**Background**

A maker of 1U network switches needs a hot-swap power supply of the 500 W class. Two sit in each switch and share its 12 V supply, so either can be changed while the other carries the load. Technicians change them in crowded racks, often by feel.

**Goals**

- Deliver 495 W continuously at 12 V ±5% from 100-240 V mains, drawing at most 7 A, and ride through a 10 ms mains gap.
- Swap with one hand and no tools. The module locks itself when home, releases with at most 15 N of thumb force, and cannot be drawn out with the cord fitted.
- Move its own cooling air from the connector end to the front. Intake air reaches 40 °C; the exhaust may be 15 K warmer. A dead module must not let hot air flow back.
- Show its status at the front. The part one grips is red, the switch maker's code for this air direction.

**Constraints**

- Bay: 86.8 mm wide, 40.5 mm high, of earthed metal, which the case must touch. The left wall has a window from 4.5 to 17 mm behind the mouth and 10 to 18 mm above the floor.
- Connector: 2 x 25 contacts at 2.54 mm, 18 each for 12 V and return, centred, for a 1.6 mm board whose underside is 6 mm above the floor. Its mouth is 197 mm behind the bay's; the board enters 10 mm.
- Mains cords have IEC 60320 C13 plugs.
- At most 35 mm in front of the bay, and 1 kg.
- Loads: a 200 N pull while locked; a 60 N push from the cord's plug.
- IEC 62368-1, with 6.4 mm creepage from mains to output. No 12 mm finger may reach moving parts.
- 50,000 a year; a mid-priced product.
- The maker is a sheet-metal and electronics plant. Its deburring drum takes only small pieces, and final assembly is by hand.

The designer's answer:

**What 495 W asks for**

At 12 V, 495 W is 41 A. I allow 48 W of loss at 100 V. If the input current follows the voltage, the module draws (495 + 48) / 100 = 5.4 A. A plain rectifier and capacitor, with a power factor near 0.6, would draw about 9 A and break the 7 A limit, so a boost stage comes first. It holds a bulk capacitor at 390 V. A resonant half bridge and a 16:1 transformer follow: 390 / 2 / 16 = 12.2 V.

The capacitor is 470 µF. Falling from 390 to 350 V, it gives 0.5 x 470 µF x (390² - 350²) = 7.0 J, or 13 ms at about 520 W. It is 50 mm long, and only 31 mm is free between board and cover, so it lies down.

The air needed is 48 W / (1,130 J/m³K x 15 K) = 2.8 l/s.

**A 40 mm fan in a 40.5 mm bay**

A 40 mm fan does not fit between two 0.8 mm sheets, which leave 38.9 mm. A 30 mm fan would fit, but has little more than half the face area. I keep the 40 x 40 x 28 fan and cut the floor and cover away around it, so that its frame fills the gap. Behind it the cover's edge ramps up at 12 degrees, so that the bay's mouth rides over the step.

The fan gives 24.9 CFM (11.8 l/s) in free air. I estimate 7 l/s in the case, still to be measured. The rear grille has 43 holes of 5 mm square, about 1,070 mm², and the guard opens about 790 mm². Both exceed the fan's own ring of 680 mm².

For a dead module I could fit a flap, but it takes depth and can stick. I feed the fan from the shared 12 V bus instead, so the healthy module keeps it turning. If the fan itself fails, air can flow back; that case still needs the flap.

**Sharing the front face**

The fan takes 40 mm of the 86 mm width. The C14 inlet lies on its side, which leaves a 12.6 mm web between its cut-out and the end of the panel's foot. Under 60 N that web carries about half the load, along the 27.5 mm cut-out and on a 37 mm span: 30 x (37 / 4 - 27.5 / 8) = 174 Nmm on 1.35 mm³, or about 130 MPa. With the inlet upright, 4.6 mm would be left and the stress would pass 350 MPa, above the steel's yield of about 220. The status lamp stands in the same web, in a small snap-in holder. The section is narrower at its hole, but the moment is lower too, and the stress is about 120 MPa.

**A latch the cord can block**

A thumbscrew is slow and does not lock by itself. A pivoted lever needs a pin and a separate spring. There is a 7 mm gap between the left side and the inlet's flange, and a flat spring blade fits there with no pivot. It is 14 x 1 mm, riveted inside the left wall 60 and 68 mm behind the panel. Its tooth stands 2.6 mm out through the wall, ramped behind and square in front. The bay's total side play is 0.8 mm, so at least 1.8 mm engages.

To draw the tooth in, the pad moves about 5 mm. With 1.4 mm of preload, which holds the blade against the wall, the force is 3EI x 6.4 / 80³ = 9 N. If the thumb goes on until the inlet's flange stops the blade, the force is 13 N, and the stress at the rivet hole is 13 x 82 / 1.9 = 560 MPa. Soft 420 stainless would bend for good, so the blade is formed soft and then hardened to about 44 HRC.

The pad passes in front of the inlet's mouth. A fitted plug leaves it about 2 mm, which is too little to release.

**Handle and guard in front of the fan**

The handle uses two of the four fan screws, so it needs no fixings of its own. Along one side of the fan the screws are 32 mm apart; on the diagonal they are 45 mm apart, which leaves about 32 mm between the legs, for two slim fingers or one broad one. It is moulded in red glass-filled nylon. With the grip taken as a beam on free ends, 200 N gives 200 x 35.5 / 4 = 1,775 Nmm. A grip 4.6 mm thick would have about 20 mm³ and see 90 MPa, and moist PA6-GF30 breaks near 100. A grip that snaps in a hard pull can hurt the hand, so it is 6.5 mm thick: about 35 mm³, or 50 MPa. This takes 1 mm of the fingers' room.

The guard is pressed out of the front panel itself: a 20.5 mm disc in front of the fan's hub, where no air flows, on four spokes. Its widest gap is about 10 mm.

**Two steel shells**

A plastic case would need a metal screen inside, so the case is galvanised steel, 0.8 mm throughout. The base is the floor and both walls; the cover is the top and the rear grille. At 50,000 a year both justify progressive dies. They are too large for the deburring drum, so they are punched from the outside and the burr lies inside. There it could still cut the hands that assemble the module, so a further station in both dies coins the cut edges smooth ahead of the bends. The front panel is small enough to tumble.

Pan-head screws in the sides would foul the bay. Instead, tabs on the cover slide into slots in the walls, and three countersunk M3 screws lock it, one on top and two through the grille. A phosphor bronze spring on the roof stands 1.9 mm free where the bay leaves 1.0, so it always presses.

**Inside**

The main board ends in the connector's tongue, 65.6 mm wide, and sits on six flush standoffs. Each power finger carries 41 / 18 = 2.3 A. A 7 mm band without copper parts mains from output. The control board, 72 x 29 mm, stands upright; lying flat it would take a sixth of the main board.

The power devices lose 23 W at 100 V. They are screwed to an extruded aluminium sink in an open lane between grille and fan. Two copper bars at the output carry return current and cool the rectifiers below them. Polycarbonate film lines the floor, walls and roof.

Fan, inlet, wound parts, capacitors, semiconductors and fasteners are bought.

**Order of assembly**

Standoffs and earth stud are pressed into the base, and the panel is riveted in. The inlet snaps in, and the latch, its pad already moulded on, is riveted to the wall. Front labels and lamp follow. Then come the liner, the finished board and its six screws, the earth lug and the wires. The fan drops in and is screwed up together with the handle. The cover, with its spring and film, goes on last, followed by its labels.

**Check against the brief**

- 495 W at 12 V ±5%: to be tested, as are the boost stage, the start, and sharing and changing modules under load.
- Input at most 7 A: met by calculation, 5.4 A.
- 10 ms gap: 13 ms by calculation, but 9 ms with a capacitor 20% low and a start in the trough of its ripple, 6 V down. Missed, until the half bridge holds its output down to 345 V; then to be tested.
- One hand, no tools, self-locking: met. Release at most 15 N: met by calculation, 9 N, or 13 N at the stop.
- Locked by the cord: met with a full-width plug; slim plugs to be tested.
- Exhaust 15 K, intake at 40 °C, no backflow: to be tested; a failed fan stays open. I expect the sink near 75 °C.
- Status lamp and red grip: met.
- Bay: met, 86 mm wide and 40.1 mm high at the ramp, with only the sprung tooth and roof spring beyond. Roof contact: met.
- Connector: met, 10 mm entry, or 9.5 mm with the latch's play pulled out. C13 cord: met for plugs up to 20 mm wide; a wider one would touch the latch pad, so the buyer has yet to name its cords.
- In front of the bay: met, 31.5 mm at the latch pad.
- Mass: estimated at 820 g; to be weighed.
- 200 N pull: to be tested. By calculation the grip bears twice the load when cool, but it works in 55 °C exhaust. A single rivet holds the panel's right side, 27 mm above the handle's lower screw; the flange needs a second one low down. The latch's tooth and blade are still to be calculated.
- 60 N push: met by calculation with the cover on. Its screw holds the panel's top, so no cord may be pushed in with the cover off.
- Creepage: the band is 7 mm, but an earthed board screw stands in it and its head takes up 5.6 mm, so mains copper must keep 6.4 mm from that head too; the finished boards are to be tested to IEC 62368-1.
- 12 mm finger: met, about 10 mm.
- Volume: suits the dies and moulds. Cost: still to be worked out.

Another weak point stays open: the threaded collars for the rear screws have walls of only 0.4 mm. Their stripping torque must be found; if it is too low, clinch nuts like the panel's must replace them.

design.py (build123d, millimetres) builds the pieces and their assembly, and ends with product, the parts list, where each made piece names the folder of its shop programs. Its other words: bodies: what moves as one, the first standing still; joins: how the copies of a body hold; joints: a tree, each at 0 in the pose drawn; stops: copies that meet at the end of a range; cables: drawn only; order: each copy with the way it comes from, and how far; show: about six seconds of the product at work; part_of: the larger machine; limbs: a latch, tab or flap that bends as part of its piece; yearly: how many are made in a year; spec: the ratings, loads, sizes and flows of such a product; turn: leaves its place by turning; tools: tool points with their payload. Part 1 of 2:

FILE: design.py
"""Hot-swap 500 W power supply for a network switch. x across the front, y from the panel to the card edge, z up."""
from math import cos, pi, radians, sin, sqrt, tan

from build123d import *


# Case
WIDTH, LENGTH, HEIGHT = 86, 196, 39.5
T = BEND_R = 0.8  # sheet, and the inside radius of its bends
BEND = BEND_R + T  # outside radius of a bend
RELIEF = 0.4  # how far a neighbouring edge stands back from a bend
PLAY = 0.1  # between a wall and the flange inside it
UNDER = HEIGHT - T  # the cover's underside
MID_Z = 20  # fan, inlet and latch lie at this height

# Fan: standard fan 40, holes of 3.5, 32 apart
FAN_X, FAN, FAN_DEPTH, FAN_PITCH, FAN_HOLE, FAN_BORE, FAN_HUB = 62.3, 40, 28, 32, 3.5, 38, 24
FAN_LEFT, FAN_RIGHT, FAN_REAR = FAN_X - FAN / 2, FAN_X + FAN / 2, T + FAN_DEPTH
FAN_SCREWS = [(FAN_X + i * FAN_PITCH / 2, MID_Z + k * FAN_PITCH / 2) for i, k in ((-1, 1), (1, -1), (1, 1), (-1, -1))]
FAN_FLANGE, WASHER_T = 4, 1
FAN_SCREW, FAN_CLEAR, FAN_LEAD, FAN_SCREW_L, HANDLE_SCREW_L = 4, 4.3, 1.79, 14, 16  # the screws form their thread in the fan's holes
GUARD_FLATS, GUARD_DISC, SPOKE = 37.6, 20.5, 1.6
GUARD_OUT, SPOKE_CRANK, SPOKE_R = 3, (14, 17.6), 2  # the disc stands out; each spoke is cranked back to the panel between these radii

# Inlet: IEC 60320 C14, on its side
INLET_X, INLET_CUT, INLET_FLANGE, INLET_OUT, INLET_IN = 18.7, (19.5, 27.5), (23, 30.5), 4, 15.5
RECESS, RECESS_DEPTH, PIN_PITCH, EARTH_OFF, PIN_L, EARTH_LEAD = (16.3, 24.25), 17, 14, 4, 12.5, 3
INLET_PINS, TAG_ENDS = [(-EARTH_OFF / 2, PIN_PITCH / 2), (-EARTH_OFF / 2, -PIN_PITCH / 2), (EARTH_OFF / 2, 0)], (22, 22, 23)  # line, neutral, earth
INLET_LEFT, INLET_RIGHT = INLET_X - INLET_CUT[0] / 2, INLET_X + INLET_CUT[0] / 2
LED_AT, LED_D, LED_BORE, LED_HOLE, LED_SEAT = (36.8, 32), 3, 3.1, 5.2, 2.2
HOLDER_D, HOLDER_L, HOLDER_BORE, ARM_W, ARM_L, ARM_GAP, BARB = 5.8, 6, 3.9, 1.4, 4, 0.8, 0.35  # behind the panel

# Latch
BLADE_W, BLADE_T, BLADE_R, CRANK_Y, PAD_X = 14, 1, 1.5, -9.6, 6.8
BLADE_END, BLADE_ROOT, TONGUE_END = 72, 58, -29
TOOTH_Y, TOOTH_L, TOOTH_OUT, TOOTH_LAND, TOOTH_TOE = 5, 10, 2.6, 3, 0.4  # the ramp's toe lies inside the wall
RIVET_D, RIVET_HEAD, RIVETS = 2.5, 3.7, [(BLADE_ROOT + 2, MID_Z), (BLADE_END - 4, MID_Z)]
RIVET_HOLE, KEY_D, KEYS = 2.6, 3, [(-18, MID_Z), (-24.5, MID_Z)]
PAD_Y, PAD_L, PAD_W, PAD_T, DIMPLE_PITCH = -22, 19, 17, 3.6, 1.8
LATCH_SWING = 5  # degrees, until the blade meets the inlet
BLADE_PRELOAD = 1  # degrees by which the free blade leans past the wall

# Handle
HANDLE_OUT, HANDLE_R, FOOT_SPAN, KNEE_SPAN = 27.5, 13, 42.6, 35.5  # of the bar's middle line, whose legs lean in
ROOT, GRIP, BAR_DRAFT = (6.4, 11), (6.5, 8.6), 0.15  # the bar's thickness and width, at the feet and at the grip
FOOT_H, FOOT_R, FLUTE_D, FLUTE_L, FLUTE_DRAFT = 3, 3.9, 7.2, 30, 2.5
HANDLE_HOLE, HANDLE_SLANT = FAN_PITCH / sqrt(2), 45
POCKET, POCKET_DEPTH, POCKET_PITCH = (5.6, 1.8), 7.6, 6.8  # the grip is cored from below

# Cover
COVER_SCREW, SINK_D, SINK_HOLE, SINK_CONE = (31.7, 5.5), 5.4, 3.4, 120
LUG_Y, LUG_END, LEFT_LUG, LEFT_TOP = 27.6, 32, 3, 38.3
SKIRT_Z, GRILLE_Y, GRILLE_Z = 30, 195, 9
NOTCH_X, NOTCH_Y, NOTCH_Z = (10, 19.5), 189.5, 33.5
HOOK_Y, HOOK_MOUTH, HOOK_Z, HOOK_L, HOOK_W, COVER_SLIDE = 120, (123, 139), 33.5, 6, 3, 7  # the cover's tabs and the slots' feet
VENT, VENT_PITCH, VENT_Z = 5, 6.6, 13.2
REAR_SCREWS, REAR_EAR = [(WIDTH / 2 + s * 5.5 * VENT_PITCH, VENT_Z + VENT_PITCH) for s in (-1, 1)], (9.8, 8.6)  # they tie the grille to both walls
CONTACTS, CONTACT_D, CONTACT_H = [(y, HOOK_Z) for y in (45, 70, 95, 150, 175)], 1.6, PLAY + 0.04  # dimples of the skirts that press on the walls
RAMP_L, RAMP_ANGLE = 3, 12  # the cover's edge rises to the fan's top, so that the bay's mouth rides over it
FIELD_AT, FIELD, FIELD_DEPTH = (42.5, 120.5), (73, 135), 0.2  # the shallow seat of the labels
SPRING_X, SLOT_Y, SLOT = 25, (33.8, 42.8), (15, 1.7)
SPRING_T, SPRING_W, FINGER_GAP, FINGER_ROOT, SPRING_HOOK, SPRING_RISE = 0.05, 14, 0.5, 0.4, 1.4, 2.7
PANEL_RIVET, WALL_HOLES, WALL_HOLE, WALL_NOTCH = (5, 31), [(41, 29), (129, 16.5)], 2.5, 7  # in the right wall
FLOOR_RIVETS, NUT_D, NUT_H = [(14, 6), (36, 6)], 6.3, 1.5  # they hold the panel's foot; a clinched nut takes the cover's screw

# Labels, without their print
LABEL_T = 0.1
RATING, RATING_AT, BARCODE, BARCODE_AT, WARNING, WARNING_AT = (71, 89), (42.2, 143), (26, 7), (65.8, 58), 18, (25.2, 11.6)
STATUS, STATUS_AT, HUB_LABEL = (10.2, 32), (35.9, MID_Z), 18.5
STATUS_HOLE = (LED_AT[0] - STATUS_AT[0], LED_AT[1] - STATUS_AT[1])
TRIANGLE = [(-WARNING / 2, 0, 0.8), (WARNING / 2, 0, 0.8), (0, WARNING * sin(radians(60)), 0.8)]

# Inside
BOARD_Z, BOARD_T, BOARD_X, BOARD_Y = 6, 1.6, (4, 82), (31, 192)
BOARD_TOP = BOARD_Z + BOARD_T
TONGUE_X, TONGUE_W, TONGUE_Y = WIDTH / 2, 65.6, 207  # card edge, 2 x 25 fingers at 2.54 in the CRPS order
BOARD_SCREWS, SCREW_HOLE = [(8, 48.5), (78, 59.5), (31, 117), (78, 154.5), (25.5, 189), (78, 187.5)], 3.2
CLINCH_HOLE, CLINCH_HEAD = 4.2, 5.6  # of the standoffs and the earth stud, whose heads lie flush under the floor
EARTH_STUD, STUD_L, EARTH_CLEAR, LUG_T, LUG_L, TOOTHED_T = (33, 24), 8, 4.3, 0.8, 9, 0.5  # M4, as a 10 A inlet asks
LUG_Z = T + TOOTHED_T
LINER_T, LINER_R, LINER_X, LINER_Y, LINER_TOP, LINER_HOLE = 0.25, 0.5, 3.3, (29.6, BOARD_Y[1]), 37, 4.6
LINER_NOTCH = (44, 11)  # y and z of the corner that is cut away for the latch
ROOF, ROOF_AT = (78, 159), (WIDTH / 2, 109.5)  # from behind the fan, under the spring's slots, to the notch
CARD_X, CARD_Y, CARD_H = 6.2, (117, 189), 29  # the upright control board
HEADER_X, HEADER_Y, HEADER_PINS, HEADER_PITCH, HEADER_ROW = 10.5, (133, 175), 11, 2, 4
# The heat sink stands along the right wall, in an open lane from the grille to the fan
SINK_X, SINK_Y, SINK_H, SINK_W, SPINE, FIN, FIN_PITCH, FIN_COUNT, SINK_RELIEF = 60, (65, 140), 29, 21, 4, 1, 4.2, 6, 7
SINK_FOOT, FOOT_SCREWS, DEVICE_Z = 10, [(SINK_X + 14, 84), (SINK_X + 14, 135)], 18
BAR, BAR_SHEET, BAR_LEG = (24, 14), 0.8, 1.2  # the bus bars carry the return, and cool the rectifiers under the board
BULK_D, BULK_L = 25, 50
BARRIER = (151, 158)  # no copper between these y: mains in front, output behind
WIRE_PADS, FAN_PLUG, LED_PLUG = [(7, 41), (7, 56)], (16, 166), (16, 178)
# The large parts of the main board: where each copy stands, its pins about that place, and their diameter
PARTS = {
    "bridge": ([(SINK_X, 77)], [(-1.8, 7.62 - 5.08 * i) for i in range(4)], 1.2),
    "switch": ([(SINK_X, 95), (SINK_X, 121), (SINK_X, 134)], [(-2.7, 2.54), (-6.7, 0), (-2.7, -2.54)], 0.9),
    "diode": ([(SINK_X, 108)], [(-2.7, 2.54), (-2.7, -2.54)], 0.9),
    "filter": ([(46, 48.5), (68, 48.5)], [(-4.5, -7.5), (4.5, -7.5), (4.5, 7.5), (-4.5, 7.5)], 1.1),
    "boost": ([(42.5, 99)], [(0, -8.5), (0, 8.5)], 1.2),
    "resonant": ([(32.6, 131)], [(5, 0), (-5, 0)], 1.2),
    "transformer": ([(46.5, 157)], [(-3.5, -13.5), (3.5, -13.5), (-10, 13.5), (0, 13.5), (10, 13.5)], 2.5),
    "standby": ([(20.5, 154.5)], [(7, -6.5), (2.4, -6.5), (-3, 6.5), (3, 6.5)], 0.7),
    "bulk": ([(18, 115)], [(5, 0), (-5, 0)], 1),
    "bar": ([(72.5, 171), (78.5, 171)], [(0, 3.5 * i) for i in (-3, -2, -1, 1, 2, 3)], 1.4),
    "header": ([(HEADER_X, y) for y in HEADER_Y],
               [(side * HEADER_PITCH / 2, (i - (HEADER_PINS - 1) / 2) * HEADER_PITCH) for i in range(HEADER_PINS) for side in (-1, 1)], 0.6)}
PIN_PLAY, PIN_END = 0.2, BOARD_T + 1.4


def wall_top(top):
    """A wall's rear edge with the root of its ear, and its upper edge with the L-shaped slot for the cover's hook."""
    low, high, end = HOOK_Z - HOOK_W / 2 - 0.3, HOOK_Z + HOOK_W / 2 + 0.3, HOOK_Y - HOOK_L / 2 - 0.5
    root, (under, over) = EAR_Y - BEND, EAR_Z
    return [(LENGTH, BEND), (LENGTH, under - 1, 0.5), (root - RELIEF, under - 1), (root - RELIEF, under), (root, under), (root, over), (root - RELIEF, over),
            (root - RELIEF, over + 1), (LENGTH, over + 1, 0.5), (LENGTH, top, 0.5), (HOOK_MOUTH[1], top, 0.5), (HOOK_MOUTH[1] - 3, low, 1), (end, low, 0.4), (end, high, 0.4),
            (HOOK_MOUTH[0], high, 0.5), (HOOK_MOUTH[0], top, 0.5)]


def box(u0, v0, u1, v1, r=0):
    return [(u, v, r) for u, v in ((u0, v0), (u1, v0), (u1, v1), (u0, v1))]


def centred(size, r):
    return box(-size[0] / 2, -size[1] / 2, size[0] / 2, size[1] / 2, r)


def guard_window(turn):
    """One of the four openings between the guard's spokes."""
    flat, half, disc = GUARD_FLATS / 2, SPOKE / 2, GUARD_DISC / 2
    polar = lambda a, b, angle: (a * cos(radians(angle)) - b * sin(radians(angle)), a * sin(radians(angle)) + b * cos(radians(angle)))
    side = [(*polar(disc, -half, 45), 0.6), (*polar(flat, -half, 45), 0.4), (flat, flat * (sqrt(2) - 1), 1)]
    arc = [(*polar(disc / cos(radians(12)), 0, a), disc - 0.1) for a in (-24, 0, 24)]
    corners = arc + side + [(u, -v, r) for u, v, r in side[::-1]]
    return [(FAN_X + polar(u, v, turn)[0], MID_Z + polar(u, v, turn)[1], r) for u, v, r in corners]


# The flat faces of the base and the front panel, each between its bends: (u, v) or (u, v, corner radius)
BACK = BEND + RELIEF
PANEL_X, FLANGE_X = (INLET_LEFT + 0.25, FAN_LEFT - 1.2), WIDTH - T - PLAY - BEND
FLANGE_Z, LIP_END = (3, 36), LUG_Y - T
EARS = [(BACK + 0.2, MID_Z - BLADE_W / 2 - 0.6), (MID_Z + BLADE_W / 2 + 0.6, LEFT_TOP)]
EAR_Y, EAR_Z = GRILLE_Y - T, [REAR_SCREWS[0][1] + s * REAR_EAR[1] / 2 for s in (-1, 1)]
REAR_EARS = [[(wall + s * BEND, EAR_Z[0]), (wall + s * REAR_EAR[0], EAR_Z[0], 1), (wall + s * REAR_EAR[0], EAR_Z[1], 1), (wall + s * BEND, EAR_Z[1])] for wall, s in ((0, 1), (WIDTH, -1))]
FLOOR = [(BEND, BACK), (PANEL_X[1], BACK, 1), (PANEL_X[1], FAN_REAR + 0.5, 1), (FAN_RIGHT + 1, FAN_REAR + 0.5, 1),
         (FAN_RIGHT + 1, 0), (WIDTH - BEND, 0), (WIDTH - BEND, LENGTH), (BEND, LENGTH)]
PANEL_Z = (T + BEND, UNDER - BEND)
NECK_Z = (PANEL_Z[0] + T, PANEL_Z[1] - T)
PANEL = [(PANEL_X[0], PANEL_Z[0]), (PANEL_X[1], PANEL_Z[0]), (PANEL_X[1], NECK_Z[0], 0.4), (FAN_LEFT, NECK_Z[0], 0.4), (FAN_LEFT, 0, 1.5), (FAN_RIGHT, 0, 2),
         (FAN_RIGHT, FLANGE_Z[0], 0.4), (FLANGE_X, FLANGE_Z[0]), (FLANGE_X, FLANGE_Z[1]), (FAN_RIGHT, FLANGE_Z[1], 0.4), (FAN_RIGHT, FAN, 2.5), (FAN_LEFT, FAN, 2.5),
         (FAN_LEFT, NECK_Z[1], 0.4), (PANEL_X[1], NECK_Z[1], 0.4), (PANEL_X[1], PANEL_Z[1]), (PANEL_X[0], PANEL_Z[1]),
         (PANEL_X[0], MID_Z + INLET_CUT[1] / 2), (INLET_RIGHT, MID_Z + INLET_CUT[1] / 2, 1), (INLET_RIGHT, MID_Z - INLET_CUT[1] / 2, 1), (PANEL_X[0], MID_Z - INLET_CUT[1] / 2)]
GUARD_LINE = [(0, T / 2 - GUARD_OUT), (SPOKE_CRANK[0], T / 2 - GUARD_OUT, SPOKE_R), (SPOKE_CRANK[1], T / 2, SPOKE_R), (GUARD_FLATS / 2, T / 2)]  # (radius, y) of the sheet's middle
LEFT_WALL = [(BACK, BEND), *wall_top(LEFT_TOP), (BEND, LEFT_TOP), (BEND, EARS[1][0]), (BACK, EARS[1][0]), (BACK, EARS[0][1]), (BEND, EARS[0][1]), (BEND, EARS[0][0]), (BACK, EARS[0][0])]
RIGHT_WALL = [(0, BEND), *wall_top(HEIGHT), (LUG_END + 0.2, HEIGHT, 0.4), (LUG_END + 0.2, UNDER), (LUG_Y, UNDER), (LUG_Y, HEIGHT - BACK), (LIP_END, HEIGHT - BACK), (LIP_END, HEIGHT - BEND), (0, HEIGHT - BEND),
              (0, MID_Z + WALL_NOTCH / 2), (T, MID_Z + WALL_NOTCH / 2, 0.4), (T, MID_Z - WALL_NOTCH / 2, 0.4), (0, MID_Z - WALL_NOTCH / 2)]
LIP = [(WIDTH - BEND, 0), (WIDTH - BEND, LIP_END), (FAN_RIGHT + 0.2, LIP_END, 0.8), (FAN_RIGHT + 0.2, 0, 0.8)]
SHELF = [(PANEL_X[0], BEND), (PANEL_X[1], BEND), (PANEL_X[1], 10.5, 1), (PANEL_X[0], 10.5, 1)]
FLANGE = [(BEND, FLANGE_Z[0]), (9, FLANGE_Z[0], 1), (9, FLANGE_Z[1], 1), (BEND, FLANGE_Z[1])]
EAR_FACES = [[(BEND, low), (INLET_LEFT - 0.3, low, 0.8), (INLET_LEFT - 0.3, high, 0.8), (BEND, high)] for low, high in EARS]

# The flat faces of the cover
SKIRT_X, SKIRT_Y, REAR = (T + PLAY + BEND, WIDTH - T - PLAY - BEND), (LEFT_LUG + 1, LUG_END + 1), GRILLE_Y - BEND
GRILLE_X, SKIRT_END = (SKIRT_X[0] + RELIEF, SKIRT_X[1] - RELIEF), REAR - 1
RAMP_X, RAMP_Y = (FAN_LEFT + 2.5, FAN_RIGHT - 2.5), FAN_REAR + T
TOP = [(T, 0, 0.5), (FAN_LEFT - T, 0, 1.5), (FAN_LEFT - T, LUG_Y, 0.4), (FAN_LEFT + 0.7, LUG_Y, 0.4), (FAN_LEFT + 0.7, RAMP_Y, 1), (FAN_RIGHT - 0.7, RAMP_Y, 1),
       (FAN_RIGHT - 0.7, LUG_Y, 0.4), (WIDTH, LUG_Y, 0.5), (WIDTH, LUG_END, 0.5), (GRILLE_X[1], LUG_END), (GRILLE_X[1], SKIRT_Y[1]), (SKIRT_X[1], SKIRT_Y[1]), (SKIRT_X[1], SKIRT_END),
       (GRILLE_X[1], SKIRT_END), (GRILLE_X[1], REAR), (NOTCH_X[1], REAR), (NOTCH_X[1], NOTCH_Y, 0.5), (NOTCH_X[0], NOTCH_Y, 0.5), (NOTCH_X[0], REAR), (GRILLE_X[0], REAR),
       (GRILLE_X[0], SKIRT_END), (SKIRT_X[0], SKIRT_END), (SKIRT_X[0], SKIRT_Y[0]), (GRILLE_X[0], SKIRT_Y[0]), (GRILLE_X[0], LEFT_LUG), (T, LEFT_LUG, 0.5)]
SKIRTS = [[(y, HEIGHT - BEND), (y, SKIRT_Z, 1), (SKIRT_END, SKIRT_Z, 1), (SKIRT_END, HEIGHT - BEND)] for y in SKIRT_Y]
GRILLE = [(GRILLE_X[0], HEIGHT - BEND), (GRILLE_X[0], GRILLE_Z, 1), (GRILLE_X[1], GRILLE_Z, 1), (GRILLE_X[1], HEIGHT - BEND),
          (NOTCH_X[1], HEIGHT - BEND), (NOTCH_X[1], NOTCH_Z, 0.5), (NOTCH_X[0], NOTCH_Z, 0.5), (NOTCH_X[0], HEIGHT - BEND)]
VENTS = [at for i in range(12) for k in range(4) if (k < 3 or i > 2) and (at := (WIDTH / 2 + (i - 5.5) * VENT_PITCH, VENT_Z + k * VENT_PITCH)) not in REAR_SCREWS]

# The flat faces of the latch blade
BLADE_BEND, BLADE_Z = BLADE_R + BLADE_T, (MID_Z - BLADE_W / 2, MID_Z + BLADE_W / 2)
TOOTH_END, TOOTH_Z = TOOTH_Y + TOOTH_L, BLADE_Z[0] + BLADE_BEND
BLADE = [(CRANK_Y + BLADE_BEND, BLADE_Z[0]), (TOOTH_Y - 1.3, BLADE_Z[0]), (TOOTH_Y - 1.3, TOOTH_Z + 0.2), (TOOTH_Y, TOOTH_Z + 0.2), (TOOTH_Y, TOOTH_Z),
         (TOOTH_END, TOOTH_Z), (TOOTH_END, TOOTH_Z + 0.2), (TOOTH_END + 1.3, TOOTH_Z + 0.2), (TOOTH_END + 1.3, BLADE_Z[0]),
         (BLADE_END, BLADE_Z[0], 1.5), (BLADE_END, BLADE_Z[1], 1.5), (CRANK_Y + BLADE_BEND, BLADE_Z[1])]
TOOTH = [(TOOTH_TOE, TOOTH_END), (-TOOTH_OUT, TOOTH_Y + TOOTH_LAND, 1), (-TOOTH_OUT, TOOTH_Y, 0.4), (TOOTH_TOE, TOOTH_Y)]
TOOTH_SLOT = box(TOOTH_Y - 0.6, BLADE_Z[0] - 0.6, TOOTH_END + 0.6, TOOTH_Z + 0.6, 0.4)
CRANK_X, TONGUE_ROOT = (T + BLADE_BEND, PAD_X + BLADE_T / 2 - BLADE_BEND), CRANK_Y - BLADE_R
CRANK = box(CRANK_X[0], BLADE_Z[0], CRANK_X[1], BLADE_Z[1])
TONGUE = [(TONGUE_ROOT, BLADE_Z[0]), (TONGUE_ROOT, BLADE_Z[1]), (TONGUE_END, BLADE_Z[1], 1.5), (TONGUE_END, BLADE_Z[0], 1.5)]

# The grounding spring's middle line (y, z, radius): an arch whose legs hook under the land between the two slots, further than they spread when it is pressed flat
SPRING_Y, LEG_Y = sum(SLOT_Y) / 2, SLOT_Y[0] + (SLOT[1] - SPRING_T) / 2
SPRING_FOOT, HOOK_R = UNDER - 0.1, 0.15
SPRING_LEG = [(LEG_Y + SPRING_HOOK, SPRING_FOOT, 0), (LEG_Y, SPRING_FOOT, HOOK_R), (LEG_Y, HEIGHT + 0.1, 0.4)]
SPRING_LINE = [*SPRING_LEG, (SPRING_Y, HEIGHT + SPRING_RISE, 3.5), *[(2 * SPRING_Y - y, z, r) for y, z, r in SPRING_LEG[::-1]]]
FINGER_PITCH = (SPRING_W + FINGER_GAP) / 3

# The main board, with its tongue
BOARD = [(BOARD_X[0], BOARD_Y[0], 1), (BOARD_X[1], BOARD_Y[0], 1), (BOARD_X[1], BOARD_Y[1], 1), (TONGUE_X + TONGUE_W / 2, BOARD_Y[1], 1), (TONGUE_X + TONGUE_W / 2, TONGUE_Y, 1),
         (TONGUE_X - TONGUE_W / 2, TONGUE_Y, 1), (TONGUE_X - TONGUE_W / 2, BOARD_Y[1], 1), (BOARD_X[0], BOARD_Y[1], 1)]
CARD = box(CARD_Y[0], 0, CARD_Y[1], CARD_H, 1)

# A bus bar, with its legs
BUS_BAR = [(BAR[0] / 2, 0), (BAR[0] / 2, BAR[1], 1), (-BAR[0] / 2, BAR[1], 1), (-BAR[0] / 2, 0),
           *[(y + side * BAR_LEG / 2, *z) for _, y in PARTS["bar"][1] for side, z in ((-1, [0]), (-1, [-PIN_END, 0.4]), (1, [-PIN_END, 0.4]), (1, [0]))]]

# The heat sink's section: a foot, the fins, and a spine that stands clear of the pins and vias
SINK = [(SPINE, FIN, 0.5), (SINK_FOOT - FIN, FIN, 0.5), (SINK_FOOT, 0, 0.5), (SINK_W, 0, 0.5), (SINK_W, SPINE, 0.5), (SPINE, SPINE, 0.5)]
for above in reversed(range(FIN_COUNT)):
    top = SINK_H - above * FIN_PITCH
    SINK += [(SPINE, top - FIN, 0.5), (SINK_W, top - FIN, 0.4), (SINK_W, top, 0.4), (SPINE if above else 0, top, 0.5)]
SINK += [(0, SINK_RELIEF, 0.5)]
DEVICES = [at for kind in ("bridge", "switch", "diode") for at in PARTS[kind][0]]


def outline(corners):
    """A face from its corners."""
    with BuildSketch() as face:
        Polygon(*[c[:2] for c in corners], align=None)
        for u, v, *r in corners:
            if any(r):
                fillet(face.vertices().sort_by_distance((u, v, 0))[0], r[0])
    return face.sketch


def plate(plane, corners, thickness=T):
    """A flat face of a sheet piece."""
    with BuildPart() as part:
        with BuildSketch(plane):
            add(outline(corners))
        extrude(amount=thickness)
    return part.part


def fold(start, along, one, other, thickness=T, radius=BEND_R):
    """A quarter bend whose axis runs from start; one and other point from the axis to the two faces that it joins."""
    with BuildPart() as part:
        with BuildSketch(Plane(start, one, Vector(one).cross(Vector(other)))):
            Circle(radius + thickness)
            Circle(radius, mode=Mode.SUBTRACT)
            Rectangle(radius + thickness, radius + thickness, align=Align.MIN, mode=Mode.INTERSECT)
        extrude(amount=Vector(along).length, dir=along)
    return part.part


def strip(line, thickness):
    """The section of a thin strip, from its middle line."""
    with BuildSketch() as face:
        with BuildLine():
            FilletPolyline(*[p[:2] for p in line], radius=[p[2] for p in line[1:-1]])
        trace(line_width=thickness)
    return face.sketch


X, Y, Z = Vector(1, 0, 0), Vector(0, 1, 0), Vector(0, 0, 1)
FOOTED, HUNG = (Align.CENTER, Align.CENTER, Align.MIN), (Align.CENTER, Align.CENTER, Align.MAX)


def make_base():
    with BuildPart() as base:
        add(plate(Plane.XY, FLOOR))
        # walls; the right one has a lip beside the fan, the left one two ears beside the inlet
        add(fold((BEND, BACK, BEND), Y * (LENGTH - BACK), -Z, -X))
        add(plate(Plane.YZ, LEFT_WALL))
        add(fold((WIDTH - BEND, 0, BEND), Y * LENGTH, -Z, X))
        add(plate(Plane.YZ.offset(WIDTH - T), RIGHT_WALL))
        add(fold((WIDTH - BEND, 0, HEIGHT - BEND), Y * LIP_END, X, Z))
        add(plate(Plane.XY.offset(UNDER), LIP))
        for (low, high), ear in zip(EARS, EAR_FACES):
            add(fold((BEND, BEND, low), Z * (high - low), -X, -Y))
            add(plate(Plane.XZ.offset(-T), ear))
        # an ear at the rear of each wall
        for ear, way in zip(REAR_EARS, (-X, X)):
            add(fold((ear[0][0], EAR_Y - BEND, EAR_Z[0]), Z * REAR_EAR[1], way, Y))
            add(plate(Plane.XZ.offset(-EAR_Y), ear))
        with Locations(*[Plane((WIDTH, y, z), z_dir=X) for y, z in WALL_HOLES]):
            Hole(WALL_HOLE / 2, T)
        with Locations(Plane((WIDTH, *PANEL_RIVET), z_dir=X)):
            CounterSinkHole(RIVET_HOLE / 2, RIVET_HEAD / 2, T, 90)
        # tapped collars M3
        with Locations(*[rear(*at, EAR_Y) for at in REAR_SCREWS]):
            Cylinder((3 + T) / 2, T + 1, align=HUNG)
            Hole(1.5, T + 1)
        # a slot for the latch's tooth, holes for the rivets, the standoffs and the earth stud
        add(plate(Plane.YZ, TOOTH_SLOT), mode=Mode.SUBTRACT)
        with Locations(*[Plane((0, y, z), z_dir=-X) for y, z in RIVETS], *[Plane(at, z_dir=-Z) for at in FLOOR_RIVETS]):
            CounterSinkHole(RIVET_HOLE / 2, RIVET_HEAD / 2, T, 90)
        with Locations(*[Plane(at, z_dir=-Z) for at in (*BOARD_SCREWS, EARTH_STUD)]):
            CounterSinkHole(CLINCH_HOLE / 2, CLINCH_HEAD / 2, T, SINK_CONE)
    return base.part


def make_panel_form():
    """The front panel as pressed, before it is pierced."""
    with BuildPart() as form:
        add(plate(Plane.XZ.offset(-T), PANEL))
        # a shelf for the cover's screw, a flange inside the right wall, and a foot on the floor
        for z, way, level in zip(PANEL_Z, (-Z, Z), (T, UNDER - T)):
            add(fold((PANEL_X[0], BEND, z), X * (PANEL_X[1] - PANEL_X[0]), -Y, way))
            add(plate(Plane.XY.offset(level), SHELF))
        add(fold((FLANGE_X, BEND, FLANGE_Z[0]), Z * (FLANGE_Z[1] - FLANGE_Z[0]), -Y, X))
        add(plate(Plane.YZ.offset(FLANGE_X + BEND_R), FLANGE))
        # the guard is raised
        with Locations(front(FAN_X, MID_Z)):
            Hole(GUARD_FLATS / 2, T)
        with BuildSketch(Plane((FAN_X, 0, MID_Z))):
            add(strip(GUARD_LINE, T))
        revolve(axis=Axis((FAN_X, 0, MID_Z), Y))
    return form.part


def make_front_panel():
    with BuildPart() as panel:
        add(make_panel_form())
        # four windows leave a flat disc on cranked spokes; holes for the fan's screws and the lamp
        with BuildSketch(Plane.XZ.offset(GUARD_OUT)):
            add([outline(guard_window(turn)) for turn in range(0, 360, 90)])
            with Locations(*FAN_SCREWS):
                Circle(FAN_CLEAR / 2)
            with Locations(LED_AT):
                Circle(LED_HOLE / 2)
        extrude(amount=-GUARD_OUT - T, mode=Mode.SUBTRACT)
        with Locations(Plane((FLANGE_X + BEND, *PANEL_RIVET), z_dir=X), *[(*at, 2 * T) for at in FLOOR_RIVETS]):
            Hole(RIVET_HOLE / 2, T)
        with Locations((*COVER_SCREW, UNDER)):
            Hole(CLINCH_HOLE / 2, T)
    return panel.part


def make_cover():
    with BuildPart() as cover:
        add(plate(Plane.XY.offset(UNDER), TOP))
        # the ramp behind the fan
        root = Plane((sum(RAMP_X) / 2, RAMP_Y + RAMP_L, UNDER + T / 2))
        for plane, mode in ((root, Mode.SUBTRACT), (root.rotated((-RAMP_ANGLE, 0, 0)), Mode.ADD)):
            with Locations(plane):
                Box(RAMP_X[1] - RAMP_X[0], RAMP_L, T, align=(Align.CENTER, Align.MAX, Align.CENTER), mode=mode)
        # skirts, each with its dimples and a bridge that slides under the wall's hook
        for x, y, skirt, way in zip(SKIRT_X, SKIRT_Y, SKIRTS, (-1, 1)):
            add(fold((x, y, HEIGHT - BEND), Y * (SKIRT_END - y), Z, X * way))
            add(plate(Plane.YZ.offset(x + way * BEND_R), skirt, way * T))
            for face, mode in ((BEND, Mode.ADD), (BEND_R, Mode.SUBTRACT)):
                with BuildSketch(Plane((x + way * face, HOOK_Y, HOOK_Z), Y * -way, Z)):
                    Trapezoid(HOOK_L, T + PLAY, 45, align=(Align.CENTER, Align.MIN))
                extrude(amount=HOOK_W / 2, both=True, mode=mode)
                with Locations(*[Plane((x + way * face, *at), z_dir=X * way) for at in CONTACTS]):
                    Cone(CONTACT_D / 2 + CONTACT_H, CONTACT_D / 2, CONTACT_H, align=FOOTED, mode=mode)
        # rear grille
        for x0, x1 in ((GRILLE_X[0], NOTCH_X[0]), (NOTCH_X[1], GRILLE_X[1])):
            add(fold((x0, REAR, HEIGHT - BEND), X * (x1 - x0), Z, Y))
        add(plate(Plane.XZ.offset(-GRILLE_Y), GRILLE))
        with BuildSketch(Plane.XZ.offset(-GRILLE_Y)):
            with Locations(*VENTS):
                RectangleRounded(VENT, VENT, 0.5)
        extrude(amount=T, mode=Mode.SUBTRACT)
        # seat of the labels
        for z, mode in ((UNDER, Mode.ADD), (HEIGHT, Mode.SUBTRACT)):
            with BuildSketch(Plane.XY.offset(z)), Locations(FIELD_AT):
                RectangleRounded(FIELD[0] + 2 * FIELD_DEPTH, FIELD[1] + 2 * FIELD_DEPTH, 2 + FIELD_DEPTH)
            extrude(amount=FIELD_DEPTH, dir=-Z, taper=45, mode=mode)
        # slots for the grounding spring, countersinks
        with BuildSketch(Plane.XY.offset(UNDER)):
            with Locations(*[(SPRING_X, y) for y in SLOT_Y]):
                RectangleRounded(*SLOT, 0.4)
        extrude(amount=T, mode=Mode.SUBTRACT)
        with Locations((*COVER_SCREW, HEIGHT), *[rear(*at) for at in REAR_SCREWS]):
            CounterSinkHole(SINK_HOLE / 2, SINK_D / 2, T, SINK_CONE)
    return cover.part


def make_latch_blade():
    with BuildPart() as blade:
        # the tooth, square in front and ramped behind
        add(fold((T - BLADE_R, TOOTH_Y, TOOTH_Z), Y * TOOTH_L, X, -Z, BLADE_T, BLADE_R))
        add(plate(Plane.XY.offset(BLADE_Z[0]), box(-TOOTH_OUT, TOOTH_Y, T - BLADE_R, TOOTH_END), BLADE_T))
        add(plate(Plane.XY, [*TOOTH, (T + BLADE_T, TOOTH_Y), (T + BLADE_T, TOOTH_END)], MID_Z), mode=Mode.INTERSECT)
        # blade, crank and tongue
        add(plate(Plane.YZ.offset(T), BLADE, BLADE_T))
        add(fold((CRANK_X[0], CRANK_Y + BLADE_BEND, BLADE_Z[0]), Z * BLADE_W, -X, -Y, BLADE_T, BLADE_R))
        add(plate(Plane.XZ.offset(-CRANK_Y - BLADE_T), CRANK, BLADE_T))
        add(fold((CRANK_X[1], TONGUE_ROOT, BLADE_Z[0]), Z * BLADE_W, Y, X, BLADE_T, BLADE_R))
        add(plate(Plane.YZ.offset(PAD_X - BLADE_T / 2), TONGUE, BLADE_T))
        with BuildSketch(Plane.YZ):
            with Locations(*RIVETS):
                Circle(RIVET_HOLE / 2)
            with Locations(*KEYS):
                Circle(KEY_D / 2)
        extrude(amount=PAD_X + T, mode=Mode.SUBTRACT)
    return blade.part


def make_pad_form():
    """The pad's outside, about its middle plane."""
    with BuildPart() as pad:
        with BuildSketch():
            RectangleRounded(PAD_L, PAD_W, 1.5)
        extrude(amount=PAD_T / 2, taper=2)
        fillet(pad.edges().group_by(Axis.Z)[-1], 0.8)
        with Locations((0, 0, PAD_T / 2)), GridLocations(DIMPLE_PITCH, DIMPLE_PITCH, 9, 7):
            Cone(0.25, 0.5, 0.3, align=HUNG, mode=Mode.SUBTRACT)
        mirror(about=Plane.XY)
    return Plane((PAD_X, PAD_Y, MID_Z), Y, X) * pad.part


def make_latch_pad():
    with BuildPart() as pad:
        add(make_pad_form())
        add(make_latch_blade(), mode=Mode.SUBTRACT)
    return pad.part


def make_flutes():
    """The handle's screw holes, and a flute down each leg for the screw's head and its driver."""
    with BuildPart() as flutes:
        with BuildSketch(Plane.XZ.offset(FOOT_H)), GridLocations(2 * HANDLE_HOLE + FLUTE_D, 0, 2, 1):
            SlotCenterToCenter(FLUTE_D, FLUTE_D)
        extrude(amount=FLUTE_L, taper=-FLUTE_DRAFT)
        with Locations(Plane.XZ.offset(FOOT_H)), GridLocations(2 * HANDLE_HOLE, 0, 2, 1):
            Cylinder(FAN_CLEAR / 2, FOOT_H, align=HUNG)
    return flutes.part


def bar_section(thick, wide, nose=0):
    """The handle's section, x pointing out of the loop: flat and bevelled outside, round inside. In a foot the bevels run on to a nose."""
    out, bevel = thick / 2 - BAR_DRAFT, 0.3 * thick
    side = [(out, wide / 2 - bevel, thick / 4), (out - bevel, wide / 2, thick / 4), (-out, wide / 2 - bevel / 3, 0.55 * thick)][bool(nose):]
    tip = (out - bevel + wide / 2, 0, nose) if nose else (thick / 2, 0)
    return outline([tip, *side, (-thick / 2, 0), *[(u, -v, r) for u, v, r in side[::-1]]])


def make_loop():
    """The handle without its flutes. It lies in XY and stands on y = 0."""
    foot, knee = FOOT_SPAN / 2, KNEE_SPAN / 2
    with BuildLine() as line:
        FilletPolyline((foot, -FOOT_H), (knee, -HANDLE_OUT), (-knee, -HANDLE_OUT), (-foot, -FOOT_H), radius=HANDLE_R)
    path = Wire(line.edges())
    with BuildPart() as loop:
        # the bar grows narrower from the feet to the grip
        for at in (i / 16 for i in range(17)):
            way = {0: -Y, 1: Y}.get(at, path % at)
            with BuildSketch(Plane(path @ at, Z.cross(way), way)):
                add(bar_section(*[root + (grip - root) * sin(pi * at) ** 1.5 for root, grip in zip(ROOT, GRIP)]))
        loft()
        # the feet carry the legs' outline on, and follow the fan's corners
        with BuildSketch(Plane.XZ), PolarLocations(foot, 2):
            add(bar_section(*ROOT, FOOT_R))
        extrude(amount=FOOT_H)
        with BuildSketch(Plane.XY.offset(-ROOT[1] / 2)):
            for at in (0.5 + i * POCKET_PITCH / path.length for i in range(-2, 3)):
                with Locations(Plane(path @ at, path % at, Z)):
                    SlotOverall(*POCKET)
        extrude(amount=POCKET_DEPTH, taper=1, mode=Mode.SUBTRACT)
    return loop.part


def make_handle():
    with BuildPart() as handle:
        add(make_loop())
        add(make_flutes(), mode=Mode.SUBTRACT)
    return handle.part


def make_grounding_spring():
    crown, knee = (Vector(p[:2]) for p in SPRING_LINE[3:5])
    with BuildPart() as spring:
        with BuildSketch(Plane.YZ):
            add(strip(SPRING_LINE, SPRING_T))
        extrude(amount=SPRING_W / 2, both=True)
        # two slits part the three fingers, which the rear leg joins
        with BuildSketch(*[Plane.YZ.offset(s * FINGER_PITCH / 2) for s in (-1, 1)]):
            add(strip([*SPRING_LINE[:4], tuple(knee + (crown - knee).normalized() * FINGER_ROOT)], 3 * SPRING_T))
        extrude(amount=FINGER_GAP / 2, both=True, mode=Mode.SUBTRACT)
    return spring.part

def make_led_holder():
    """Axis along z, the panel's face at z = 0."""
    r, tip = LED_HOLE / 2 - 0.05, -T - PLAY
    with BuildPart() as holder:
        with BuildSketch(Plane.XZ):
            add(outline([(LED_BORE / 2, 1), (HOLDER_D / 2, 1, 0.3), (HOLDER_D / 2, LABEL_T), (r, LABEL_T), (r, -HOLDER_L),
                         (HOLDER_BORE / 2, -HOLDER_L), (HOLDER_BORE / 2, -LED_SEAT), (LED_BORE / 2, -LED_SEAT)]))
        revolve(axis=Axis.Z)
        # two barbed arms, rooted at the rear; they give until the lamp is in
        with BuildSketch(Plane.YZ), Locations((0, tip - ARM_L)):
            Rectangle(ARM_W + 2 * ARM_GAP, ARM_L + ARM_GAP, align=(Align.CENTER, Align.MIN))
            Rectangle(ARM_W, ARM_L, align=(Align.CENTER, Align.MIN), mode=Mode.SUBTRACT)
        extrude(amount=r, both=True, mode=Mode.SUBTRACT)
        with BuildSketch(Plane.XZ):
            add([outline([(s * (r - 0.3), tip), (s * (r + BARB), tip), (s * (r - 0.3), tip - ARM_L / 2)]) for s in (1, -1)])
        extrude(amount=ARM_W / 2, both=True)
    return holder.part


def make_rating_label():
    return plate(Plane.XY, centred(RATING, 2), LABEL_T)


def make_barcode_label():
    return plate(Plane.XY, centred(BARCODE, 1), LABEL_T)


def make_warning_label():
    return plate(Plane.XY, TRIANGLE, LABEL_T)


def make_status_label():
    with BuildPart() as label:
        add(plate(Plane.XY, centred(STATUS, 1), LABEL_T))
        with Locations(STATUS_HOLE):
            Hole(LED_HOLE / 2)
    return label.part


def make_hub_label():
    with BuildPart() as label:
        Cylinder(HUB_LABEL / 2, LABEL_T, align=FOOTED)
    return label.part


def make_liner():
    """Film between the board and the case."""
    left, right, floor, r = LINER_X + LINER_T / 2, WIDTH - LINER_X - LINER_T / 2, T + LINER_T / 2, LINER_R + LINER_T / 2
    with BuildPart() as liner:
        with BuildSketch(Plane.XZ.offset(-LINER_Y[1])):
            add(strip([(left, LINER_TOP), (left, floor, r), (right, floor, r), (right, LINER_TOP)], LINER_T))
        extrude(amount=LINER_Y[1] - LINER_Y[0])
        with Locations(*BOARD_SCREWS):
            Hole(LINER_HOLE / 2, 2)
        add(plate(Plane.YZ, box(0, LINER_NOTCH[1], LINER_NOTCH[0], HEIGHT), BOARD_X[0]), mode=Mode.SUBTRACT)
    return liner.part


def make_roof_liner():
    """Film under the cover."""
    return plate(Plane.XY, centred(ROOF, 2), LINER_T)


def make_main_board():
    """."""
    with BuildPart() as board:
        with BuildSketch():
            add(outline(BOARD))
            with Locations(*BOARD_SCREWS, *FOOT_SCREWS):
                Circle(SCREW_HOLE / 2, mode=Mode.SUBTRACT)
            with Locations(*WIRE_PADS):
                Circle(1.25 / 2, mode=Mode.SUBTRACT)
            for places, pins, d in PARTS.values():
                with Locations(*places), Locations(*pins):
                    Circle((d + PIN_PLAY) / 2, mode=Mode.SUBTRACT)
        extrude(amount=BOARD_T)
    return board.part


def make_control_board():
    """."""
    places, pins, d = PARTS["header"]
    with BuildPart() as board:
        with BuildSketch():
            add(outline(CARD))
            with Locations(*[(y + along, HEADER_ROW + across) for _, y in places for across, along in pins]):
                Circle((d + PIN_PLAY) / 2, mode=Mode.SUBTRACT)
        extrude(amount=BOARD_T)
    return board.part


def make_heat_sink():
    """. The power devices lie against x = 0."""
    with BuildPart() as sink:
        add(plate(Plane.XZ.offset(-SINK_Y[1]), SINK, SINK_Y[1] - SINK_Y[0]))
        with Locations(*[Plane((0, y, DEVICE_Z), z_dir=-X) for _, y in DEVICES], *[Plane((x - SINK_X, y, 0), z_dir=-Z) for x, y in FOOT_SCREWS]):
            Hole(1.5, SPINE + 0.5)  # M3
    return sink.part


def make_bus_bar():
    """."""
    return plate(Plane.XY, BUS_BAR, BAR_SHEET)


# Bought parts


def make_fan_frame():
    """Axis along z, outlet face at z = 0."""
    with BuildPart() as frame:
        with BuildSketch():
            RectangleRounded(FAN, FAN, 4)
            Circle(FAN_BORE / 2, mode=Mode.SUBTRACT)
            with GridLocations(FAN_PITCH, FAN_PITCH, 2, 2):
                Circle(FAN_HOLE / 2, mode=Mode.SUBTRACT)
        extrude(amount=FAN_DEPTH)
        with BuildSketch(Plane.XY.offset(FAN_FLANGE)):  # a shallow step between the two flanges
            Rectangle(FAN, FAN)
            RectangleRounded(FAN - 0.2, FAN - 0.2, 4, mode=Mode.SUBTRACT)
        extrude(amount=FAN_DEPTH - 2 * FAN_FLANGE, mode=Mode.SUBTRACT)
        for z, depth in ((FAN_FLANGE, 15), (20.5, 3.5)):  # furrows between the ring and the corner posts
            with BuildSketch(Plane.XY.offset(z)), PolarLocations(0, 4):
                add([outline([(FAN / 2, s * 6.5), (FAN / 2, s * 15), (FAN / 2 - 2.6, s * 12)]) for s in (1, -1)])
            extrude(amount=depth, mode=Mode.SUBTRACT)
        with BuildSketch(Plane.XY.offset(0.5)):  # motor seat on its vanes
            Circle(FAN_HUB / 2)
            with PolarLocations(15.4, 7):
                Rectangle(8.8, 0.8, rotation=25)
        extrude(amount=6)
        with Locations((0, 0, 6.5)):
            Cylinder(4, 12, align=FOOTED)
    return frame.part


def make_fan_impeller():
    with BuildSketch() as roots, PolarLocations(14.7, 5):
        Rectangle(7.4, 1.6)
    with BuildPart() as impeller:
        Cylinder(FAN_HUB / 2, 20, align=FOOTED)
        fillet(impeller.edges().sort_by(Axis.Z)[-1], 2)
        with Locations((0, 0, 2)):
            add([Solid.extrude_linear_with_rotation(root, (0, 0, 0), (0, 0, 15), 65) for root in roots.faces()])
        Cylinder(4.05, 11.55, align=FOOTED, mode=Mode.SUBTRACT)
    return impeller.part


def make_inlet():
    """Panel face at z = 0, mouth toward +z, earth toward +x."""
    w, h = RECESS[0] / 2, RECESS[1] / 2
    with BuildPart() as inlet:
        with BuildSketch():
            RectangleRounded(*INLET_FLANGE, 1)
        extrude(amount=INLET_OUT)
        chamfer(inlet.edges().group_by(Axis.Z)[-1], 0.4)
        with BuildSketch():
            RectangleRounded(INLET_CUT[0] - 0.1, INLET_CUT[1] - 0.1, 1)
            with Locations(*INLET_PINS):
                Rectangle(4, 2, mode=Mode.SUBTRACT)
        extrude(amount=-INLET_IN)
        with BuildSketch(Plane.YZ):  # barbs behind the panel
            add([outline([(s * (INLET_CUT[1] / 2 - 0.1), -T), (s * (INLET_CUT[1] / 2 + 0.4), -T), (s * (INLET_CUT[1] / 2 - 0.1), -5)]) for s in (1, -1)])
        extrude(amount=4, both=True)
        with BuildSketch(Plane.XY.offset(INLET_OUT)):
            add(outline([(-w, -h, 2.5), (w - 5, -h, 1), (w, 4.7 - h, 1), (w, h - 4.7, 1), (w - 5, h, 1), (-w, h, 2.5)]))
        extrude(amount=-RECESS_DEPTH, mode=Mode.SUBTRACT)
    return inlet.part


def make_inlet_pin(length, tag_end):
    """A pin 4 x 2 that stands so far above the recess's floor, and ends behind the inlet as a solder tag."""
    with BuildPart() as pin:
        with BuildSketch(Plane.XY.offset(-tag_end)):
            Rectangle(4, 2)
        extrude(amount=tag_end + INLET_OUT - RECESS_DEPTH + length)
        chamfer(pin.edges().group_by(Axis.Z)[-1], 0.6)
    return pin.part


def cross(size, top, depth):
    """A cross recess."""
    with BuildPart() as recess:
        with BuildSketch(Plane.XY.offset(top)):
            Rectangle(size, size / 4)
            Rectangle(size / 4, size)
        extrude(amount=-depth)
        with Locations((0, 0, top)):
            Cone(size / 6, size / 2 + 0.1, depth, align=HUNG, mode=Mode.INTERSECT)
    return recess.part


def make_pan_screw(d, length, head_d, head_h):
    with BuildPart() as screw:
        Cylinder(head_d / 2, head_h, align=FOOTED)
        fillet(screw.edges().sort_by(Axis.Z)[-1], 0.6 * head_h)
        Cylinder(d / 2, length, align=HUNG)
        add(cross(0.58 * head_d, head_h, 0.75 * head_h), mode=Mode.SUBTRACT)
    return screw.part


def make_cover_screw():
    """M3 x 4, with a shallow countersunk head for thin sheet."""
    with BuildPart() as screw:
        Cone(1.5, SINK_D / 2, (SINK_D - 3) / 2 / tan(radians(SINK_CONE / 2)), align=HUNG)
        Cylinder(1.5, 4, align=HUNG)
        add(cross(2.8, 0, 1.4), mode=Mode.SUBTRACT)
    return screw.part


def make_washer(d, bore, height):
    with BuildPart() as washer:
        Cylinder(d / 2, height, align=FOOTED)
        Hole(bore / 2)
    return washer.part


def make_clinched(d, length, thread_d=0):
    """A standoff or a stud: its head is pressed flush into the floor, which flows into the knurl above it."""
    with BuildPart() as post:
        Cone(CLINCH_HEAD / 2, CLINCH_HOLE / 2, (CLINCH_HEAD - CLINCH_HOLE) / 2 / tan(radians(SINK_CONE / 2)), align=FOOTED)
        Cylinder(CLINCH_HOLE / 2 + 0.05, T, align=FOOTED)
        Cylinder(d / 2, length, align=FOOTED)
        if thread_d:
            Hole(thread_d / 2)
    return post.part


def make_clinch_nut():
    """M3. Its shank is pressed into the shelf from below, flush with the top at z = 0."""
    with BuildPart() as nut:
        Cylinder(CLINCH_HOLE / 2 + 0.05, T, align=HUNG)
        with Locations((0, 0, -T)):
            Cylinder(NUT_D / 2, NUT_H, align=HUNG)
        Hole(1.5)
    return nut.part


def make_nut():
    """ISO 4032 M4."""
    with BuildPart() as nut:
        with BuildSketch():
            RegularPolygon(7 / 2, 6, major_radius=False)
            Circle(2, mode=Mode.SUBTRACT)
        extrude(amount=3.2)
    return nut.part


def make_rivet(grip):
    """As set, flush with the wall at z = 0."""
    with BuildPart() as rivet:
        with BuildSketch(Plane.XZ):
            add(outline([(0, 0), (RIVET_HEAD / 2, 0), (RIVET_D / 2, (RIVET_D - RIVET_HEAD) / 2), (RIVET_D / 2, -grip), (2, -grip), (2, -grip - T, 0.5), (0, -grip - T)]))
        revolve(axis=Axis.Z)
    return rivet.part


def make_led():
    with BuildPart() as led:
        Cylinder(LED_D / 2, 5.16, align=FOOTED)
        fillet(led.edges().sort_by(Axis.Z)[-1], 1.45)
        Cylinder(1.9, 1, align=FOOTED)
        with GridLocations(2.54, 0, 2, 1):
            Box(0.5, 0.5, 4, align=HUNG)
    return led.part


def make_earth_lug():
    with BuildPart() as lug:
        with BuildSketch():
            Circle(4)
            Rectangle(LUG_L, 3, align=(Align.MAX, Align.CENTER))
            Circle(EARTH_CLEAR / 2, mode=Mode.SUBTRACT)
        extrude(amount=LUG_T)
        with Locations(Plane.YZ.offset(-LUG_L)), Locations((0, 1.7)):
            Cylinder(1.6, 4, align=FOOTED)
    return lug.part


def leads(kind, top):
    """The pins of a part, from below the board up to its body."""
    with BuildPart() as pins, Locations((0, 0, top)), Locations(*PARTS[kind][1]):
        Cylinder(PARTS[kind][2] / 2, top + PIN_END, align=HUNG)
    return pins.part


def make_device(kind):
    """An insulated TO-220F package, or the bridge; its back is at x = 0."""
    slabs = [(3.5, 22, -13.2, 5.3)] if kind == "bridge" else [(4.7, 10.2, -12.6, -3.4), (2.7, 10.2, -12.6, 3.3)]
    with BuildPart() as device:
        for thick, wide, low, high in slabs:
            add(plate(Plane.YZ, box(-wide / 2, DEVICE_Z + low, wide / 2, DEVICE_Z + high), -thick))
        add(leads(kind, DEVICE_Z - 12.5))
        if kind == "switch":  # the drain's lead is formed forward, for creepage
            add(plate(Plane.XY.offset(DEVICE_Z - 13.1), box(-7.3, -0.6, -2.5, 0.6), 0.7))
        with Locations(Plane.YZ), Locations((0, DEVICE_Z)):
            Hole(SCREW_HOLE / 2)
    return device.part


def make_ring_choke(kind, d, width, bore):
    """A wound ring, upright on its base."""
    with BuildPart() as choke:
        with Locations(Plane.YZ), Locations((0, d / 2 + 1)):
            Cylinder(d / 2, width)
            Hole(bore / 2)
        fillet(choke.edges().filter_by(GeomType.CIRCLE), (d - bore) / 5)
        Box(width, 21, 1.5, align=FOOTED)
        add(leads(kind, 1))
    return choke.part


def make_wound_core(kind, width, depth, height):
    """Two ferrite halves round a winding, on the bobbin's pin base."""
    with BuildPart() as core:
        Box(width, depth, 2, align=FOOTED)
        Box(width, 0.6 * depth, height, align=FOOTED)
        with Locations((0, 0, 0.2 * height)):
            Cylinder(0.43 * depth, 0.62 * height, align=FOOTED)
        add(leads(kind, 1))
    return core.part


def make_bulk_capacitor():
    """It lies on the board, its leads bent down behind it."""
    with BuildPart() as capacitor:
        with Locations(Plane.XZ.offset(3)), Locations((0, BULK_D / 2)):
            Cylinder(BULK_D / 2, BULK_L, align=FOOTED)
        fillet(capacitor.edges().filter_by(GeomType.CIRCLE), 1.5)
        with Locations(*[(x, -1.3, BULK_D / 2) for x, _ in PARTS["bulk"][1]]):
            Box(1.4, 4, 1)
        add(leads("bulk", BULK_D / 2))
    return capacitor.part


def make_header():
    """Right-angle pins, from the control board down into the main board."""
    _, pins, d = PARTS["header"]
    with BuildPart() as header:
        Box(2 * HEADER_PITCH, HEADER_PINS * HEADER_PITCH, 2, align=FOOTED)
        for across, along in pins:
            with Locations((across, along, HEADER_ROW + across + 0.5)):
                Cylinder(d / 2, HEADER_ROW + across + 0.5 + PIN_END, align=HUNG)
            with Locations(Plane((across, along, HEADER_ROW + across), z_dir=X)):
                Cylinder(d / 2 - 0.02, HEADER_X + across - CARD_X + 1, align=HUNG)
    return header.part


def front(x, z, y=0):
    """A place on the front panel, z pointing out of it."""
    return Plane((x, y, z), X, -Y).location


def rear(x, z, y=GRILLE_Y):
    """A place on the grille, z pointing out of it."""
    return Plane((x, y, z), X, Y).location


def on_board(kind, part):
    return [Pos(x, y, BOARD_TOP) * part for x, y in PARTS[kind][0]]


if __name__ == "__main__":
    fan, inlet = Plane((FAN_X, T, MID_Z), X, Y).location, front(INLET_X, MID_Z)
    line_pin, washer = make_inlet_pin(PIN_L, TAG_ENDS[0]), make_washer(8, FAN_CLEAR, WASHER_T)
    rivet, floor_rivet = make_rivet(T + BLADE_T), make_rivet(2 * T)
    cover_screw, toothed_washer, bus_bar = make_cover_screw(), make_washer(8, EARTH_CLEAR, TOOTHED_T), make_bus_bar()
    standoff, short_screw, long_screw = make_clinched(CLINCH_HOLE - 0.04, BOARD_Z, 3), make_pan_screw(3, 6, 5.6, 2.4), make_pan_screw(3, 8, 5.6, 2.4)
    handle_screw, fan_screw = make_pan_screw(FAN_SCREW, HANDLE_SCREW_L, 6.1, 2.5), make_pan_screw(FAN_SCREW, FAN_SCREW_L, 7, 2.6)
    assembly = Compound(children=[
        Location() * make_base(),  # Base-1
        Location() * make_front_panel(),  # Front panel-1
        Pos(*COVER_SCREW, UNDER) * make_clinch_nut(),  # Clinch nut-1
        Location() * make_cover(),  # Cover-1
        *[place * cover_screw for place in (Pos(*COVER_SCREW, HEIGHT), *[rear(*at) for at in REAR_SCREWS])],  # Cover screw
        Pos(SPRING_X, 0, 0) * make_grounding_spring(),  # Grounding spring-1
        Location() * make_latch_blade(),  # Latch blade-1
        Location() * make_latch_pad(),  # Latch pad-1
        *[Plane((0, y, z), z_dir=-X).location * rivet for y, z in RIVETS],  # Latch rivet
        Plane((WIDTH, *PANEL_RIVET), z_dir=X).location * make_rivet(2 * T + PLAY),  # Panel rivet-1
        *[Plane(at, z_dir=-Z).location * floor_rivet for at in FLOOR_RIVETS],  # Floor rivet
        Pos(FAN_X, 0, MID_Z) * Rot(0, HANDLE_SLANT, 0) * make_handle(),  # Handle-1
        *[front(*at, -FOOT_H) * handle_screw for at in FAN_SCREWS[:2]],  # Handle screw
        fan * make_fan_frame(),  # Fan frame-1
        fan * Pos(0, 0, 7) * make_fan_impeller(),  # Fan impeller-1
        *[front(*at) * washer for at in FAN_SCREWS[2:]],  # Fan washer
        *[front(*at, -WASHER_T) * fan_screw for at in FAN_SCREWS[2:]],  # Fan screw
        inlet * make_inlet(),  # Inlet-1
        *[inlet * Pos(*at) * line_pin for at in INLET_PINS[:2]],  # Inlet pin
        inlet * Pos(*INLET_PINS[2]) * make_inlet_pin(PIN_L + EARTH_LEAD, TAG_ENDS[2]),  # Inlet earth pin-1
        front(*LED_AT) * make_led_holder(),  # LED holder-1
        front(*LED_AT, LED_SEAT + 1) * make_led(),  # Status LED-1
        Pos(*RATING_AT, HEIGHT - FIELD_DEPTH) * make_rating_label(),  # Rating label-1
        Pos(*BARCODE_AT, HEIGHT - FIELD_DEPTH) * make_barcode_label(),  # Barcode label-1
        Pos(*WARNING_AT, HEIGHT) * make_warning_label(),  # Warning label-1
        front(*STATUS_AT) * make_status_label(),  # Status label-1
        front(FAN_X, MID_Z, -GUARD_OUT) * make_hub_label(),  # Hub label-1
        Location() * make_liner(),  # Liner-1
        Pos(*ROOF_AT, UNDER - FIELD_DEPTH - LINER_T) * make_roof_liner(),  # Roof liner-1
        *[Pos(*at) * standoff for at in BOARD_SCREWS],  # Standoff
        Pos(*EARTH_STUD) * make_clinched(4, STUD_L),  # Earth stud-1
        *[Pos(*EARTH_STUD, z) * toothed_washer for z in (T, LUG_Z + LUG_T)],  # Toothed washer
        Pos(*EARTH_STUD, LUG_Z) * make_earth_lug(),  # Earth lug-1
        Pos(*EARTH_STUD, LUG_Z + LUG_T + TOOTHED_T) * make_nut(),  # Earth nut-1
